**Wafer handling tweezers with a wide blade: product brief**

**Who and why**
- Cleanroom technicians move single 150 mm silicon wafers by hand between cassettes and inspection plates.
- Narrow tweezers let the wafer swing, and hands tire from keeping up the squeeze. We need a wide-bladed tool that keeps hold by itself.

**Volume and cost**
- 2,000 a year.
- Works cost no more than 20 dollars, with tooling spread over five years.

**Must fit**
- Wafer: 150 mm diameter, 0.675 mm thick, 57.5 mm flat, about 27 g. It is gripped away from the flat.
- Cassette: wafers at 4.76 mm pitch. The open tool enters a full cassette without touching the neighbours.
- It also picks a wafer off a flat plate.

**Handling**
- No metal touches the wafer. The circuit face is touched only within 3.5 mm of the rim.
- The wafer stays gripped in any attitude without finger pressure, at twice the grip its weight needs.
- Finger force to work the jaws: 8 N at most.
- Any thumb control: 20 mm of movement and 15 N at most. It stays where it is left.

**Size**
- Up to 160 mm long, 50 mm wide and 45 g.

**Abuse**
- Survives a 50 N pinch, and a 50 N thumb push at either end of a control's movement.

**Environment**
- Cleanroom air, with no lubricant.
- Washed in deionised water and isopropanol; traces of dilute acid.
- Wafers up to 120 °C.
- Resistance from wafer contact to handle: 10⁴ to 10⁹ ohms.

**Service**
- Worn wafer contacts are replaced with a hand tool.

## Design

**What a 27 g wafer asks of the grip**

The wafer weighs 0.27 N, but it is held at its rim, with its centre about 63 mm ahead of the blade. Upside down is worst. The wafer then tips about the front corners of the upper contact, 5.8 mm behind the blade's edge, and the blade holds its rim down at 12.2 mm. That takes 0.27 × (62.8 + 5.8) / (12.2 − 5.8) = 2.9 N, plus the weight: 3.2 N. Twice that is 6.4 N, so I aim for 8 N.

**Keeping hold without fingers**

Two steel arms joined at the heel are both hinge and spring, with no pivot to shed particles. Three ways to hold them shut, with fingers about 30 mm and jaws 103 mm ahead of the hinge:

| Option | Sized for this tool | Verdict |
|---|---|---|
| Self-closing arms, squeezed to open | 8 × 103 / 30 = 27 N held while entering a cassette | Over 8 N |
| Toothed latch at the finger grip | A 0.5 mm tooth moves the jaws 0.5 × 103 / 30 = 1.7 mm, nearly the whole closing stroke | Too coarse |
| Sleeve sliding up diverging arms | Stepless; holds by friction | Chosen |

The arms diverge by 7.2° in all. Shared between two faces, that is tan 3.6° = 0.063, against an expected friction coefficient of about 0.2, so the sleeve should stay where it is left.

The jaws stand 2.5 mm apart as drawn, 1.8 mm more than the wafer. After 10.3 mm of sleeve travel the throat has pushed the arm in by 10.3 × 0.126 = 1.3 mm. The lever makes that 1.3 × 103 / 73.5 = 1.8 mm at the jaw. The rest of the 16 mm bends the arms and builds grip.

From 10.3 to 14 mm of travel the jaws would close another 3.7 × 0.126 × 103 / 73.5 = 0.65 mm if no wafer were there. That builds the 8 N, about 12 N for each millimetre. With every tolerance at its worst only 4 N is left, 2.4 N short of the need. A 0.3 mm steel shim therefore lies between upper jaw and arm, so that the jaw can be moved either way. A second one adds 0.3 × 12 = 3.6 N, which makes 7.6 N.

**Getting between wafers and under one**

Neighbouring wafers leave 4.76 − 0.675 = 4.085 mm. The wafer may lie anywhere in the open gap, which uses up 1.8 mm, so each jaw must be under about 2.2 mm thick over it. The blade is 1.94 mm at the rim and the upper jaw 1.8 mm. Both grow past 2.2 mm only behind the rim.

The blade is a wedge, 0.15 mm at its edge, with a flat sole at 6.5° to the land that carries the wafer. Below about 5.9° the lower arm's tip would touch a plate before the sole did; above about 8° the blade would be too thick for the cassette.

Arms sloping equally about the wafer look neater. They stand 13.7 mm apart at their tips, though, so the lower one would hang nearly 5 mm below the sole. I therefore keep the lower arm parallel to the land, sunk in a pocket, and put the whole offset in an upper jaw cranked at 45°.

**Touching only the rim**

Two 2 mm studs, 37.6 mm apart, centre the wafer and set its depth. Within the 50 mm limit, a 43.5 mm blade leaves about 2 mm of plastic outside each stud. The studs are 4 mm high and stay about 1.3 mm inside the upper jaw's 3.1 mm holes at full opening, so the wafer can't pass them.

A curved pad, raised 0.2 mm, touches the circuit face from 0.6 to 3 mm inside the rim. It leans 0.7° front down, to lie flat once arms and jaws bend under load.

**Arms that are stiff except at the hinge**

The arms are 1.5 mm thick and 11 mm wide. Ahead of the heel each is thinned to 0.9 mm over 18 mm, which makes that stretch (1.5 / 0.9)³ = 4.6 times more flexible. Each leaf's rate is 193,000 × 8.7 × 0.9³ / 12 / 18 = about 5,700 N mm/rad.

Each arm is bent 0.75° further than it sits, so that it presses on the sleeve whenever the fingers let go. Closing turns it another 0.70°. That is 0.025 rad, or 143 N mm: 4.7 N at the middle of the exposed ribs and 5.9 N at their rear end.

The steel is 316L for washing and welding. It is rolled half hard, yield 760 MPa, because a 50 N pinch is estimated to bring 590 MPa; annealed sheet would yield.

**A sleeve that knows both ends of its travel**

- **Back:** a barb on a sprung tongue drops into a hole in the lower arm. Its 45° front is the detent, its square back the stop.
- **Forward:** two ledges butt on the lower jaw. Their contact is 50 / (2 × 0.77 × 1.03) = 32 MPa under the thumb push, against about 95 MPa for the plastic.
- **During a pinch:** the same ledges reach over the lower arm, so the barb stays in when the upper arm leaves the sleeve's roof.
- **Ribs:** the sleeve's floor ends 2.3 mm ahead of them, so it slides on smooth steel only.

**Material and process at 2,000 a year**

Jaws and sleeve are static-dissipative PEEK. Acetal is cheaper but unsuited to lasting contact at 120 °C; PTFE is too soft for a thin blade.

The cost aim decides the processes. Five years means 10,000 of each plastic piece, enough to spread three moulds; milling would pay for PEEK plate and machine time on every piece. The arms go the other way. At 4,000 a year, laser cutting needs no die and is estimated slightly cheaper than stamping (2.43 against 2.57 dollars, to be confirmed).

| Piece | No. | Material | Process | What it asks of the shape |
|---|---|---|---|---|
| Arm | 2 | Stainless steel 316L | Laser cut, bend, mill, tumble, passivate | 3 mm inner bend radius; 90° rib grooves; round run-outs to the leaf |
| Lower jaw | 1 | PEEK ESD | Injection mould, drill and tap | 1° draft; a 0.15 mm land on the edge |
| Upper jaw | 1 | PEEK ESD | The same | Cranked plate of fairly even wall; tapered holes |
| Shim | 1, or 2 in a weak tool | Stainless steel 316L | Laser cut from 0.3 mm sheet, tumble, passivate | Flat and free of burrs, which would tilt the jaw |
| Sleeve | 1 | PEEK ESD | Injection mould, one sliding core | Passage opens forward at 0.5°; tail open below |
| Screw, DIN 965 M2 × 5 | 4 | Stainless steel 316 | Bought | 90° countersinks; 3.5 mm of thread in the lower jaw, 3.2 mm in the upper, or 2.9 mm under two shims |

**Sleeve first, jaws last**

1. Pin the arms back to back through their screw holes and laser weld round the heel's edge. Blend, clean, passivate, and set the opening.
2. Slide the sleeve on over the heel. The heel is 8 mm wide and the ledges are 8.6 mm apart. The barb clicks into its hole.
3. Put the upper jaw over the studs, lay a shim on its seat and slide them all between the arms.
4. Drive two screws into each jaw. Try the lock on a dummy wafer; if it grips with less than 6.4 N, add a second shim and try again. Measure resistance, wash and bag.

**Check against the brief**

| Target | Verdict |
|---|---|
| 160 mm long, 50 mm wide, 45 g | Met: 145 mm, 43.5 mm, 36 g |
| Full cassette | Not shown yet: about 0.35 mm clear at the closest at nominal sizes, with wafer rims in line. The tolerances of opening, jaws and slots must be summed before release, and entry by hand tested |
| Off a flat plate | Clear at nominal sizes: 0.17 mm under the arm's tip, 0.45 mm under the locked sleeve. Whether the tolerances of sole and arm seat fit within the 0.17 mm is to be worked out; pick-up to be tested |
| No metal; contact within 3.5 mm of the rim | Met: PEEK only, 3 mm |
| Finger force 8 N | Met by calculation for closing the jaws: 5.9 N at the worst rib. Lifting a wafer on finger pressure alone would take more than 8 N, so the sleeve is locked first |
| Thumb control 20 mm, 15 N | Travel met: 16 mm. Push estimated at 12 N, to be tested |
| Control stays put | To be tested, also while the tool is drawn back by its sleeve; rests on the friction coefficient |
| Grip of 6.4 N without fingers | To be tested: estimated 8 N after 14 mm and 14 N at the front stop, but 4 N with every tolerance at its worst, which would miss. A second shim between upper jaw and arm brings that to about 7.6 N, so every tool is tried on a dummy wafer, also after a change of jaw |
| 50 N pinch and thumb push | To be tested |
| Washing, 120 °C | Met by choice of materials: both stand water and isopropanol, and PEEK's glass transition is at about 143 °C |
| Traces of dilute acid | Open: the buyer has to name the acids, as hydrochloric acid can pit 316L |
| Cleanroom air, no lubricant | Runs dry; particles rubbed off by the sleeve to be counted |
| 10⁴ to 10⁹ ohms | To be tested |
| Replaceable contacts | Met: two screws a jaw |
| 20 dollars | Not costed: prices for moulds, pieces and assembly are needed before release; served by laser-cut identical arms, moulded plastics and standard screws |

Three weak spots remain:

- Pinching the ribs while locked unloads the sleeve. From 14 mm of travel the grip may fall to 2.9 N, too little to hold a wafer upside down. Users should push the sleeve fully forward and hold the tool by it. That alone doesn't settle it: the grip that a pinch leaves at the front stop must be worked out before release, and if it is too low, the sleeve must be lengthened to cover the ribs when locked. It would then cover them when open too, so the jaws would be closed by the sleeve alone.
- Above about 10 N, as is usual with the sleeve fully forward, the pad bears toward its rear edge.
- Wafers thinned to 0.5 mm are outside the brief, and a tool that just reaches 6.4 N on the dummy would hold them by only 6.4 − 0.175 × 12 = 4.3 N.

design.py (build123d, millimetres) builds the pieces and their assembly, and ends with product, the parts list, where each made piece names the folder of its shop programs. Its other words: bodies: what moves as one, the first standing still; joins: how the copies of a body hold; joints: a tree, each at 0 in the pose drawn; holds_by: the pair that keeps a setting, or hand, or load; stops: copies that meet at the end of a range; followers: pushed along until they touch; springs: their two ends; order: each copy with the way it comes from, and how far; show: about six seconds of the product at work; stands: false if it is held, hung or bolted down; flexes: a piece that bends as the hinge; limbs: a latch, tab or flap that bends as part of its piece; carries: the load of its use; yearly: how many are made in a year; spec: the ratings, loads, sizes and flows of such a product.

FILE: design.py
"""Wafer tweezers with a wide blade and a slide lock, shown open, the sleeve back in its detent."""
from math import cos, degrees, radians, sqrt, tan

from build123d import *


# Stations (_X) run from the blade's front edge to the heel, heights (_Z) from its land or from the sleeve's middle.
LENGTH = 145  # the arms run on to a welded heel
STEEL = "stainless steel 316L"  # rolled half hard, yield 760 MPa; the grade is named without its temper
PLASTIC = "PEEK ESD"
DRAFT, CORE_DRAFT = 1, 0.5

# Arm
ARM_W = 11
ARM_T, RIB_DEPTH = 1.5, 0.25
TIP_X, FLARE_X, SHOULDER_X = 15.5, 24.3, 30.3
NECK_W, TIP_R, SHOULDER_R = 6.4, 0.5, 2
RIB_END_X, RIB_PITCH, RIBS = 87.7, 1.1, 17  # all behind the faces on which the sleeve runs
TAPER_XS, TAPER_R, HEEL_W = (93, 117), 50, 8  # the heel passes between the sleeve's ledges
LEAF_XS, LEAF_T, RUNOUT_R = (103, 121), 0.9, 3  # thinned from the inside to a spring leaf
BEND_X, BEND_R = 125, 3
SLOPE, PRELOAD = 3.6, 0.75  # degrees: each arm against the heel, and how much further it is bent
CATCH_L, CATCH_W, CATCH_R, CATCH_CHAMFER = 2, 4.5, 0.5, 0.5  # the hole for the sleeve's barb

# Screws DIN 965 M2 x 5, in countersinks to ISO 15065; each pair sets its jaw square
SCREW_XS = (19.9, 28.7)
SCREW_D, SCREW_PITCH, SCREW_L, HEAD_D, HEAD_H = 2, 0.4, 5, 3.8, 1.2
CROSS_D, CROSS_W, CROSS_DEPTH = 2.35, 0.55, 1.2
CLEAR_D, SINK_D = 2.4, 4.4

# Both jaws: under 2 thick over the wafer, for a SEMI E1 cassette of pitch 4.76
JAW_W, JAW_CORNER_X, JAW_BACK_X, JAW_BACK_W, JAW_R = 43.5, 15.4, 24.5, 11, 0.5
RAMP_X, LOWER_RAMP, UPPER_RAMP, BLEND_R = 14.2, 35, 45, 2.5  # both rise behind the wafer's rim
TANG_END_X, TANG_W, TANG_T, TANG_R = 32, 6.2, 3.65, 1.5  # takes the screws
GAP, TOE_IN = 2.5, 0.7  # the open pad over the land, and its lean against the bow of arms and jaws

# Lower jaw
BEVEL_X = 5
EDGE_Z, EDGE_T, NOSE_X, NOSE_Z = -0.55, 0.15, 1.4, -0.1  # the edge goes under the round of a wafer's rim
SOLE = 6.5  # degrees: arm and sleeve stay above the plane of the flat underside
SEAT_Z, BACK_Z, POCKET_PLAY = -0.65, 1, 0.15
STUD_X, STUD_SPAN, STUD_D, STUD_R = 10.8, 37.6, 2, 0.6
STUD_H = 4  # stays in its hole at full opening
WAFER_D, WAFER_T, WAFER_NEWTONS = 150, 0.675, 0.27  # wafer 150 to SEMI M1, its rim against the studs

# Upper jaw
LIP_X, LIP_R = 9.2, 55
LIP_T, LIP_BEVEL = 1.2, 35
CROWN_X, CROWN_T, WALL = 13.2, 1.8, 2.4
GUIDE_D, GUIDE_TAPER = 3.1, 2
PAD_BAND, PAD_H = (0.6, 3), 0.2  # from the wafer's rim: clear of its edge bevel and of its circuits
SHIM_XS, SHIM_W, SHIM_T = (15.8, 30.8), 5.6, 0.3  # between tang and arm; a second one mends a weak grip

# Sleeve
CHEEK_X, FLANK_X, MOUTH_X, WAIST_X, TAIL_X = 40.5, 47, 48, 58.5, 75.7
CHEEK_W, WAIST_W, TAIL_W = 16.6, 13.6, 19.4  # the tail's width before its corners are rounded
CHEEK_R, FLANK_R, TAIL_R, SLEEVE_EDGE_R = 2, 8, 3.5, 0.8
RIDGE_X, RIDGE_R, DISH_XS = 51.5, 4, (53, 68.5)
CHEEK_Z, NIB_Z, SLEEVE_Z, DISH_Z = 6, 7.9, 8.3, 7.9
WINDOW_X, WINDOW_D, NIB_D = 71.2, 2.7, 3
CAM_X, CAM_R, LEAD_IN = 48.8, 3, 15  # the rounded throat that closes the arms
FLOOR_END_X, SLEEVE_PLAY, END_PLAY = 67.5, 0.25, 0.02  # the floor ends ahead of the ribs
LEDGE_GAP, LEDGE_W, LEDGE_T, LEDGE_PLAY = 8.6, 2, 1.5, 0.15  # keep the sleeve on the lower arm in a pinch
TONGUE_X, TONGUE_W, TONGUE_T, TONGUE_R, SLIT_W = 53, 5, 1.4, 1.5, 1  # the detent's spring, cut free in the floor
BARB_L, BARB_W, BARB_H = 2.4, 3, 0.7  # its 45 degree front is the detent, its square back the rear stop

RISE, CORE_RISE = (tan(radians(angle)) for angle in (2 * SLOPE, CORE_DRAFT))
TRAVEL = CHEEK_X - JAW_BACK_X  # the ledges butt on the lower jaw, which limits the grip
CAM_Z = (ARM_T + ARM_T / cos(radians(2 * SLOPE)) + (BEND_X - CAM_X) * RISE) / 2
STUDS = [(STUD_X, STUD_SPAN / 2), (STUD_X, -STUD_SPAN / 2)]
WAFER_X = STUD_X - sqrt(((WAFER_D + STUD_D) / 2) ** 2 - (STUD_SPAN / 2) ** 2)
REACH = 60  # past any face of a jaw or of its mould

# Places on the lower jaw, whose arm lies parallel to the land; the sleeve's floor lies flat on that arm
LOWER_ARM = Pos(TIP_X, 0, SEAT_Z) * Rot(180, 0, 0)
UPPER_ARM = Pos(BEND_X, 0, SEAT_Z) * Rot(0, 2 * SLOPE, 0) * Pos(TIP_X - BEND_X, 0)
UPPER_JAW = Pos(LIP_X, 0, GAP) * Rot(0, -TOE_IN, 0) * Pos(-LIP_X, 0)
SLEEVE = Pos(CAM_X, 0, SEAT_Z - ARM_T) * Rot(0, CORE_DRAFT, 0) * Pos(MOUTH_X - CAM_X, 0, CAM_Z)
UPPER_SEAT = UPPER_JAW.inverse() * UPPER_ARM


def at_x(sketch, *stations):
    """The sketch's corners at these stations."""
    return [corner for corner in sketch.vertices() if any(abs(corner.X - x) < 0.01 for x in stations)]


def arm_blank():
    """Neck, flare, grip with the barb's hole, and narrow heel."""
    with BuildSketch(Pos(-TIP_X, 0)) as plan:
        with BuildLine():
            neck = Polyline((TIP_X, 0), (TIP_X, NECK_W / 2), (FLARE_X, NECK_W / 2))
            flare = TangentArc(neck @ 1, (SHOULDER_X, ARM_W / 2), tangent=(1, 0))
            flank = Polyline(flare @ 1, (TAPER_XS[0], ARM_W / 2), (TAPER_XS[1], HEEL_W / 2), (LENGTH - HEEL_W / 2, HEEL_W / 2))
            RadiusArc(flank @ 1, (LENGTH, 0), HEEL_W / 2)
            mirror(about=Plane.XZ)
        make_face()
        fillet(at_x(plan, SHOULDER_X), SHOULDER_R)
        fillet(at_x(plan, TIP_X), TIP_R)
        fillet(at_x(plan, *TAPER_XS), TAPER_R)
        with Locations((FLOOR_END_X - CATCH_L / 2, 0)):
            RectangleRounded(CATCH_L, CATCH_W, CATCH_R, mode=Mode.SUBTRACT)
    return plan.sketch


def make_arm():
    """Origin: the middle of the tip, on the inner face."""
    heel_rise = (LENGTH - BEND_X) * tan(radians(SLOPE))
    with BuildPart() as arm:
        with BuildSketch(Plane.XZ.shift_origin((-TIP_X, 0, 0))) as side:
            Polygon((TIP_X, 0), (BEND_X, 0), (LENGTH, heel_rise), (LENGTH, ARM_T + heel_rise),
                    (BEND_X, ARM_T), (TIP_X, ARM_T), align=None)
            for z, radius in ((0, BEND_R + ARM_T), (ARM_T, BEND_R)):
                fillet(side.vertices().sort_by_distance((BEND_X, z))[0], radius)
            # Spring leaf
            with Locations((sum(LEAF_XS) / 2, ARM_T - LEAF_T - RUNOUT_R)):
                SlotCenterToCenter(LEAF_XS[1] - LEAF_XS[0], 2 * RUNOUT_R, mode=Mode.SUBTRACT)
            # Grip ribs
            with Locations([(RIB_END_X - i * RIB_PITCH, ARM_T) for i in range(RIBS)]):
                RegularPolygon(RIB_DEPTH, 4, mode=Mode.SUBTRACT)
        extrude(amount=ARM_W, both=True)
        extrude(arm_blank(), amount=2 * ARM_T, both=True, mode=Mode.INTERSECT)
        with Locations([(x - TIP_X, 0, ARM_T) for x in SCREW_XS]):
            CounterSinkHole(CLEAR_D / 2, SINK_D / 2, counter_sink_angle=90)
        # Chamfer that the barb climbs
        with BuildSketch(Pos(FLOOR_END_X - CATCH_L + CATCH_R - TIP_X, 0, ARM_T)):
            SlotCenterToCenter(CATCH_W - 2 * CATCH_R, 2 * (CATCH_R + CATCH_CHAMFER), rotation=90)
        extrude(amount=-CATCH_CHAMFER, taper=45, mode=Mode.SUBTRACT)
    return arm.part


def below(line, radius=0):
    """All that lies under a line of (x, z) seen from the side, its corners blended."""
    (_, front_z), *corners, (_, back_z) = line
    with BuildPart() as room:
        with BuildSketch(Plane.XZ) as side:
            Polygon((-REACH, -REACH), (REACH, -REACH), (REACH, back_z), *line[::-1], (-REACH, front_z), align=None)
            if radius:
                fillet(at_x(side, *[x for x, _ in corners]), radius)
        extrude(amount=REACH, both=True)
    return room.part


def below_ramp(x, z, angle, face):
    """All that lies under a flat at z, a ramp that rises from it at x, and the plane that the ramp runs into."""
    top, end = (Plane(face).intersect(Axis(start, way))
                for start, way in (((x, 0, z), (1, 0, tan(radians(angle)))), ((2 * JAW_BACK_X, 0, 0), (0, 0, 1))))
    return below([(0, z), (x, z), (top.X, top.Z), (end.X, end.Z)], BLEND_R)


def jaw_plate(z, height):
    """The outline that the jaws share, drafted upward from z."""
    with BuildPart() as plate:
        with BuildSketch(Plane.XY.offset(z)) as plan:
            with BuildLine():
                Polyline((0, 0), (0, JAW_W / 2), (JAW_CORNER_X, JAW_W / 2), (JAW_BACK_X, JAW_BACK_W / 2), (JAW_BACK_X, 0))
                mirror(about=Plane.XZ)
            make_face()
            fillet(plan.vertices(), JAW_R)
        extrude(amount=height, dir=(0, 0, 1))
        draft(plate.faces().filter_by(Plane.XY, reverse=True), Plane.XY.offset(z), DRAFT)
    return plate.part


def jaw_tang(x, z, height):
    """The block for the screws, from x back, drafted upward from z."""
    with BuildPart() as tang:
        with BuildSketch(Pos(x, 0, z)):
            RectangleRounded(TANG_END_X - x, TANG_W, TANG_R, align=(Align.MIN, Align.CENTER))
        extrude(amount=height, taper=DRAFT)
    return tang.part


def under_lower_jaw():
    """All that lies under the blade's sole and the tang, with the pocket that sinks the arm's neck."""
    sole_z = EDGE_Z - TIP_X * tan(radians(SOLE))
    with BuildPart() as room:
        add(below([(0, EDGE_Z), (TIP_X, sole_z), (JAW_BACK_X, sole_z), (JAW_BACK_X, SEAT_Z)]))
        with BuildSketch(LOWER_ARM * Pos(-POCKET_PLAY, 0)):
            RectangleRounded(JAW_BACK_X, NECK_W + 2 * POCKET_PLAY, TIP_R, align=(Align.MIN, Align.CENTER))
        extrude(amount=2 * ARM_T, taper=-DRAFT)
    return room.part


def make_lower_jaw(tapped=True):
    """Origin: over the middle of the front edge, in the plane of the land."""
    with BuildPart() as jaw:
        add(jaw_plate(-2 * ARM_T, 4 * ARM_T) & below_ramp(RAMP_X, 0, LOWER_RAMP, Pos(0, 0, BACK_Z)))
        add(jaw_tang(STUD_X, SEAT_Z, 2 * TANG_T) & below_ramp(RAMP_X, 0, LOWER_RAMP, LOWER_ARM * Pos(0, 0, -TANG_T)))
        add(under_lower_jaw(), mode=Mode.SUBTRACT)
        # Bevel and nose
        with BuildSketch(Plane.XZ):
            Polygon((0, 0), (0, EDGE_Z + EDGE_T), (NOSE_X, NOSE_Z), (BEVEL_X, 0), align=None)
        extrude(amount=JAW_W, both=True, mode=Mode.SUBTRACT)
        with BuildSketch(), Locations(STUDS):
            Circle(STUD_D / 2)
        extrude(amount=STUD_H, taper=DRAFT)
        fillet(jaw.edges().group_by(Axis.Z)[-1], STUD_R)
        if tapped:
            with Locations([LOWER_ARM * Pos(x - TIP_X, 0) for x in SCREW_XS]):
                Hole(SCREW_D / 2)
    return jaw.part


def under_upper_jaw():
    """All that lies under the upper jaw's plate and tang."""
    return below_ramp(RAMP_X, PAD_H, UPPER_RAMP, UPPER_SEAT * Pos(0, 0, -TANG_T))


def make_upper_jaw(tapped=True):
    """Origin: over the middle of the blade's front edge, in the plane of the pad."""
    tip = UPPER_SEAT.position
    with BuildPart() as jaw:
        # Pad
        with BuildSketch(Pos(WAFER_X, 0) * Rot(0, 0, 180)):
            Circle(WAFER_D / 2 - PAD_BAND[0])
            Circle(WAFER_D / 2 - PAD_BAND[1], mode=Mode.SUBTRACT)
        extrude(amount=LIP_T)
        # Cranked plate and tang
        add(below_ramp(CROWN_X, CROWN_T, UPPER_RAMP, UPPER_SEAT * Pos(0, 0, WALL - TANG_T)) - under_upper_jaw())
        add(jaw_plate(0, tip.Z), mode=Mode.INTERSECT)
        add(jaw_tang(tip.X, 0, tip.Z + 1) - under_upper_jaw())
        split(bisect_by=Plane(UPPER_SEAT * Pos(0, 0, -SHIM_T)), keep=Keep.BOTTOM)
        # Hollow front edge and its bevel
        with BuildSketch(Pos(LIP_X - LIP_R, 0, LIP_T) * Rot(0, 0, 180)) as lip:
            Circle(LIP_R)
        extrude(amount=CROWN_T, taper=-LIP_BEVEL, mode=Mode.SUBTRACT)
        extrude(lip.sketch, amount=-CROWN_T, mode=Mode.SUBTRACT)
        with BuildSketch(), Locations(STUDS):
            Circle(GUIDE_D / 2)
        extrude(amount=tip.Z, taper=-GUIDE_TAPER, mode=Mode.SUBTRACT)
        if tapped:
            with Locations([UPPER_SEAT * Pos(x - TIP_X, 0) for x in SCREW_XS]):
                Hole(SCREW_D / 2)
    return jaw.part


def make_shim():
    """Origin: the arm's, on whose inner face it lies."""
    with BuildPart() as shim:
        with BuildSketch(Pos(-TIP_X, 0)):
            with Locations((sum(SHIM_XS) / 2, 0)):
                RectangleRounded(SHIM_XS[1] - SHIM_XS[0], SHIM_W, TANG_R)
            with Locations([(x, 0) for x in SCREW_XS]):
                Circle(CLEAR_D / 2, mode=Mode.SUBTRACT)
        extrude(amount=-SHIM_T)
    return shim.part


def inside_plan(front, back):
    """The sleeve's inside width between two stations; it opens toward the front."""
    flank = [(x - MOUTH_X, ARM_W / 2 + SLEEVE_PLAY + (FLOOR_END_X - x) * CORE_RISE) for x in (back, front)]
    with BuildSketch() as plan:
        Polygon(*flank, *[(x, -y) for x, y in flank[::-1]], align=None)
    return plan.sketch


def sleeve_passage(front=CHEEK_X - 1):
    """The room for the arms: flared at the mouth, and clear of the upper arm behind the throat."""
    back = FLOOR_END_X + 1
    with BuildPart() as passage:
        with BuildSketch(Plane.XZ.shift_origin((-MOUTH_X, 0, 0))) as side:
            Polygon((front, 0), (back, 0), (back, CAM_Z - (back - CAM_X) * CORE_RISE), (CAM_X, CAM_Z),
                    (front, CAM_Z + (CAM_X - front) * tan(radians(LEAD_IN))), align=None)
            fillet(at_x(side, CAM_X), CAM_R)
        extrude(amount=ARM_W, both=True)
        mirror(about=Plane.XY)
        extrude(inside_plan(front, back), amount=REACH, both=True, mode=Mode.INTERSECT)
    return passage.part


def tail_room():
    """Behind the floor the sleeve is open below, so that nothing rubs on the ribs."""
    front = FLOOR_END_X + (2 * CAM_Z - BARB_H) * tan(radians(DRAFT)) - END_PLAY
    with BuildPart() as room:
        with BuildSketch(Pos(front - MOUTH_X, 0, CAM_Z)):
            Rectangle(TAIL_W, ARM_W + 4 * SLEEVE_PLAY, align=(Align.MIN, Align.CENTER))
        extrude(amount=-2 * SLEEVE_Z, taper=-DRAFT)
    return room.part


def make_sleeve():
    """Origin: the middle of the mouth."""
    end = FLOOR_END_X - MOUTH_X
    floor_z = (FLOOR_END_X - CAM_X) * CORE_RISE - CAM_Z
    with BuildPart() as sleeve:
        with BuildSketch(Pos(-MOUTH_X, 0)) as plan:
            with BuildLine():
                cheek = Polyline((CHEEK_X, 0), (CHEEK_X, CHEEK_W / 2), (FLANK_X, CHEEK_W / 2))
                waist = ThreePointArc(cheek @ 1, (WAIST_X, WAIST_W / 2), (TAIL_X, TAIL_W / 2))
                Line(waist @ 1, (TAIL_X, 0))
                mirror(about=Plane.XZ)
            make_face()
            for x, radius in ((CHEEK_X, CHEEK_R), (FLANK_X, FLANK_R), (TAIL_X, TAIL_R)):
                fillet(at_x(plan, x), radius)
        extrude(amount=SLEEVE_Z + 1, dir=(0, 0, 1))
        draft(sleeve.faces().filter_by(Plane.XY, reverse=True), Plane.XY, DRAFT)
        # Sloping nose and thumb dish
        with BuildSketch(Plane.XZ.shift_origin((-MOUTH_X, 0, 0))) as side:
            with BuildLine():
                dish = ThreePointArc((DISH_XS[0], SLEEVE_Z), (sum(DISH_XS) / 2, DISH_Z), (DISH_XS[1], SLEEVE_Z))
                Polyline(dish @ 1, (TAIL_X + 1, SLEEVE_Z), (TAIL_X + 1, 0), (CHEEK_X - 1, 0), (CHEEK_X - 1, CHEEK_Z),
                         (RIDGE_X, SLEEVE_Z), dish @ 0)
            make_face()
            fillet(at_x(side, RIDGE_X, *DISH_XS), RIDGE_R)
        extrude(amount=TAIL_W, both=True, mode=Mode.INTERSECT)
        flanks = sleeve.faces().filter_by(lambda face: abs(face.normal_at().Z) < 0.1)
        fillet([edge for edge in flanks.edges() if edge.bounding_box().min.Z > CHEEK_Z], SLEEVE_EDGE_R)
        # Open between the cheeks
        extrude(inside_plan(CHEEK_X - 1, MOUTH_X), amount=SLEEVE_Z, mode=Mode.SUBTRACT)
        mirror(about=Plane.XY)
        # Nib
        with BuildSketch():
            Circle(NIB_D / 2)
        extrude(amount=NIB_Z)
        add(sleeve_passage(), mode=Mode.SUBTRACT)
        # Ledges
        for way in (1, -1):
            for x in (CHEEK_X, FLOOR_END_X + 1):
                shrink = 2 * (FLOOR_END_X - x) * CORE_RISE
                with BuildSketch(Plane.YZ.offset(x - MOUTH_X)):
                    with Locations((way * (LEDGE_GAP + LEDGE_W) / 2, floor_z + ARM_T + LEDGE_PLAY + LEDGE_T / 2)):
                        Rectangle(LEDGE_W - shrink, LEDGE_T - shrink)
            loft()
        # Barb
        with BuildSketch(Plane.XZ.shift_origin((end, 0, floor_z))):
            Polygon((-BARB_L - BARB_H, -BARB_H), (1, -BARB_H), (1, BARB_H), (BARB_H - BARB_L, BARB_H), align=None)
        extrude(amount=BARB_W / 2, both=True)
        add(tail_room(), mode=Mode.SUBTRACT)
        # Tongue: thinned from below, with a slit at each side
        with BuildSketch(Plane.XZ), Locations((end, -CAM_Z - TONGUE_T - TONGUE_R)):
            SlotCenterToCenter(2 * (FLOOR_END_X - TONGUE_X), 2 * TONGUE_R)
        extrude(amount=(TONGUE_W + SLIT_W) / 2, both=True, mode=Mode.SUBTRACT)
        with BuildSketch(Pos(end, 0, floor_z + BARB_H)), GridLocations(0, TONGUE_W + SLIT_W, 1, 2):
            SlotCenterToCenter(2 * (FLOOR_END_X - TONGUE_X), SLIT_W)
        extrude(amount=-SLEEVE_Z, taper=-DRAFT, mode=Mode.SUBTRACT)
        with BuildSketch(Pos(WINDOW_X - MOUTH_X, 0)):
            Circle(WINDOW_D / 2)
        extrude(amount=SLEEVE_Z, mode=Mode.SUBTRACT)
    return sleeve.part


def make_screw():
    """Origin: the middle of the head's top."""
    with BuildPart() as screw:
        with BuildSketch(Plane.XZ):
            Polygon((0, 0), (0, -SCREW_L), (SCREW_D / 2, -SCREW_L), (SCREW_D / 2, -HEAD_H),
                    (HEAD_D / 2, (HEAD_D - SCREW_D) / 2 - HEAD_H), (HEAD_D / 2, 0), align=None)
        revolve()
        with BuildSketch(Plane.XZ, Plane.YZ):
            Polygon((-CROSS_D / 2, 0), (-CROSS_W, -CROSS_DEPTH), (CROSS_W, -CROSS_DEPTH), (CROSS_D / 2, 0), align=None)
        extrude(amount=CROSS_W / 2, both=True, mode=Mode.SUBTRACT)
    return screw.part


LAND = Pos(0, 0, SLEEVE_Z - (SLEEVE * Pos(TAIL_X - MOUTH_X, 0)).position.Z)  # the sleeve's tail is the lowest point

if __name__ == "__main__":
    arm, screw = make_arm(), make_screw()
    assembly = Compound(children=[
        LAND * LOWER_ARM * arm,  # Arm-1
        LAND * UPPER_ARM * arm,  # Arm-2
        LAND * make_lower_jaw(),  # Lower jaw-1
        LAND * UPPER_JAW * make_upper_jaw(),  # Upper jaw-1
        LAND * UPPER_ARM * make_shim(),  # Shim-1
        LAND * SLEEVE * make_sleeve(),  # Sleeve-1
        *[LAND * seat * Pos(x - TIP_X, 0, ARM_T) * screw for seat in (LOWER_ARM, UPPER_ARM) for x in SCREW_XS],  # Screw
    ])

HEIGHT = LAND.position.Z
PIVOT_X = sum(LEAF_XS) / 2
CLOSING = degrees(GAP / (PIVOT_X - BEVEL_X))
GRIP_NEWTONS, THUMB_NEWTONS = 8, 50  # wedged on a wafer by a light push; a thumb's full push on the stops
MOULDED = {"material": PLASTIC, "finish": "#283c3e plastic"}
product = {
    "name": "Wafer tweezers with wide blade",
    "yearly": 2000,
    "pieces": {
        "Arm": {"folder": "arm", "material": STEEL, "finish": "stainless steel"},
        "Lower jaw": {"folder": "lower_jaw", **MOULDED},
        "Upper jaw": {"folder": "upper_jaw", **MOULDED},
        "Shim": {"folder": "shim", "material": STEEL, "finish": "stainless steel"},
        "Sleeve": {"folder": "sleeve", **MOULDED},
        "Screw": {"bought": "DIN 965 M2x5 countersunk screw, cross recess, A4", "material": "stainless steel 316",
                  "finish": "stainless steel", "grams": 0.13,
                  "threads": [{"male": True, "d": SCREW_D, "pitch": SCREW_PITCH,
                               "from": [0, 0, -HEAD_H], "to": [0, 0, -SCREW_L]}]},
    },
    "bodies": {
        "lower": ["Arm-1", "Lower jaw-1", "Screw-1", "Screw-2"],
        "upper": ["Arm-2", "Upper jaw-1", "Shim-1", "Screw-3", "Screw-4"],
        "sleeve": ["Sleeve-1"],
    },
    # Pinned in line by their screw holes; a laser seam round the heel's edge, blended, closes the lap
    "joins": [["Arm-1", "Arm-2", "weld"]],
    "joints": [
        # Their preload bows the arms, so that the jaws stand 0.3 closer; the arms are drawn straight
        {"name": "open", "type": "hinge", "on": "lower", "moves": "upper", "at": [PIVOT_X, 0, HEIGHT],
         "axis": [0, 1, 0], "range": [-CLOSING, 0], "flexes": "Arm-2"},
        # On a wafer the sleeve wedges 2 short of the front stop; the rest bows the arms, and takes up thin sheet or a thin wafer
        {"name": "lock", "type": "slide", "on": "lower", "moves": "sleeve", "at": list((LAND * SLEEVE).position),
         "axis": [-1, 0, 0], "range": [0, TRAVEL], "holds_by": ["detent", "Arm-1"]},
    ],
    "limbs": [{"name": "detent", "of": "Sleeve-1", "axis": [0, 1, 0],
               "at": list((LAND * SLEEVE * Pos(TONGUE_X - MOUTH_X, 0, -CAM_Z - TONGUE_T / 2)).position),
               "box": [[TONGUE_X - MOUTH_X, -(TONGUE_W + SLIT_W) / 2, -SLEEVE_Z],
                       [WINDOW_X - MOUTH_X, (TONGUE_W + SLIT_W) / 2, 0]],
               "range": [0, degrees(BARB_H / (FLOOR_END_X - BARB_L - TONGUE_X))]}],
    "stops": [{"joint": "lock", "at": 0, "between": ["detent", "Arm-1"]},
              {"joint": "lock", "at": TRAVEL, "between": ["Sleeve-1", "Lower jaw-1"]}],
    "followers": [{"joint": "open", "between": ["Arm-2", "Sleeve-1"], "toward": 1},
                  {"joint": "detent", "between": ["detent", "Arm-1"], "toward": -1}],
    "springs": [{"copy": "Arm-2", "from": ["lower", [LENGTH, 0, HEIGHT + SEAT_Z]],
                 "to": ["upper", list((LAND * UPPER_ARM * Pos(0, 0, ARM_T / 2)).position)]}],
    "order": [
        {"put": ["Arm-1"]},
        {"put": ["Arm-2"], "from": [0, 0, 1], "travel": 20},
        {"put": ["Sleeve-1"], "path": [[LEAF_XS[1] - FLOOR_END_X, 0, 0], [60, 0, -60 * tan(radians(SLOPE))]]},
        {"group": "jaws", "steps": [{"put": ["Lower jaw-1"]}, {"put": ["Upper jaw-1"], "from": [0, 0, 1], "travel": 15},
                                    {"put": ["Shim-1"], "from": [0, 0, 1], "travel": 15}]},
        {"put": ["@jaws"], "from": [-1, 0, 0], "travel": 30},
        {"put": ["Screw-1", "Screw-2"], "from": [0, 0, -1], "travel": 15},
        {"put": ["Screw-3", "Screw-4"], "from": list(UPPER_ARM.z_axis.direction), "travel": 15},
    ],
    "show": [{"move": {"lock": place}, "seconds": 1.5} for place in (TRAVEL, 0, TRAVEL, 0)],
    "stands": False,  # held in the hand
    "carries": [{"on": ["Lower jaw-1"], "newtons": WAFER_NEWTONS}],
    "spec": {
        "size": [LENGTH, JAW_W, None], "grams": 36, "wafer": WAFER_D, "range_c": [15, 150],
        "wetted": ["Lower jaw-1", "Upper jaw-1"], "meets": ["deionised water", "isopropanol"],
        "mates": [["Lower jaw-1", "wafer 150", [WAFER_X, 0, HEIGHT], [0, 0, 1]]],
        "work": [{"drive": "lock", "by": "finger", "out": "open", "travel": CLOSING * (1 - WAFER_T / GAP),
                  "newtons": GRIP_NEWTONS * (PIVOT_X - LIP_X)}],  # N mm about the leaves
        "loads": [{"joint": "lock", "newtons": THUMB_NEWTONS}],
    },
}
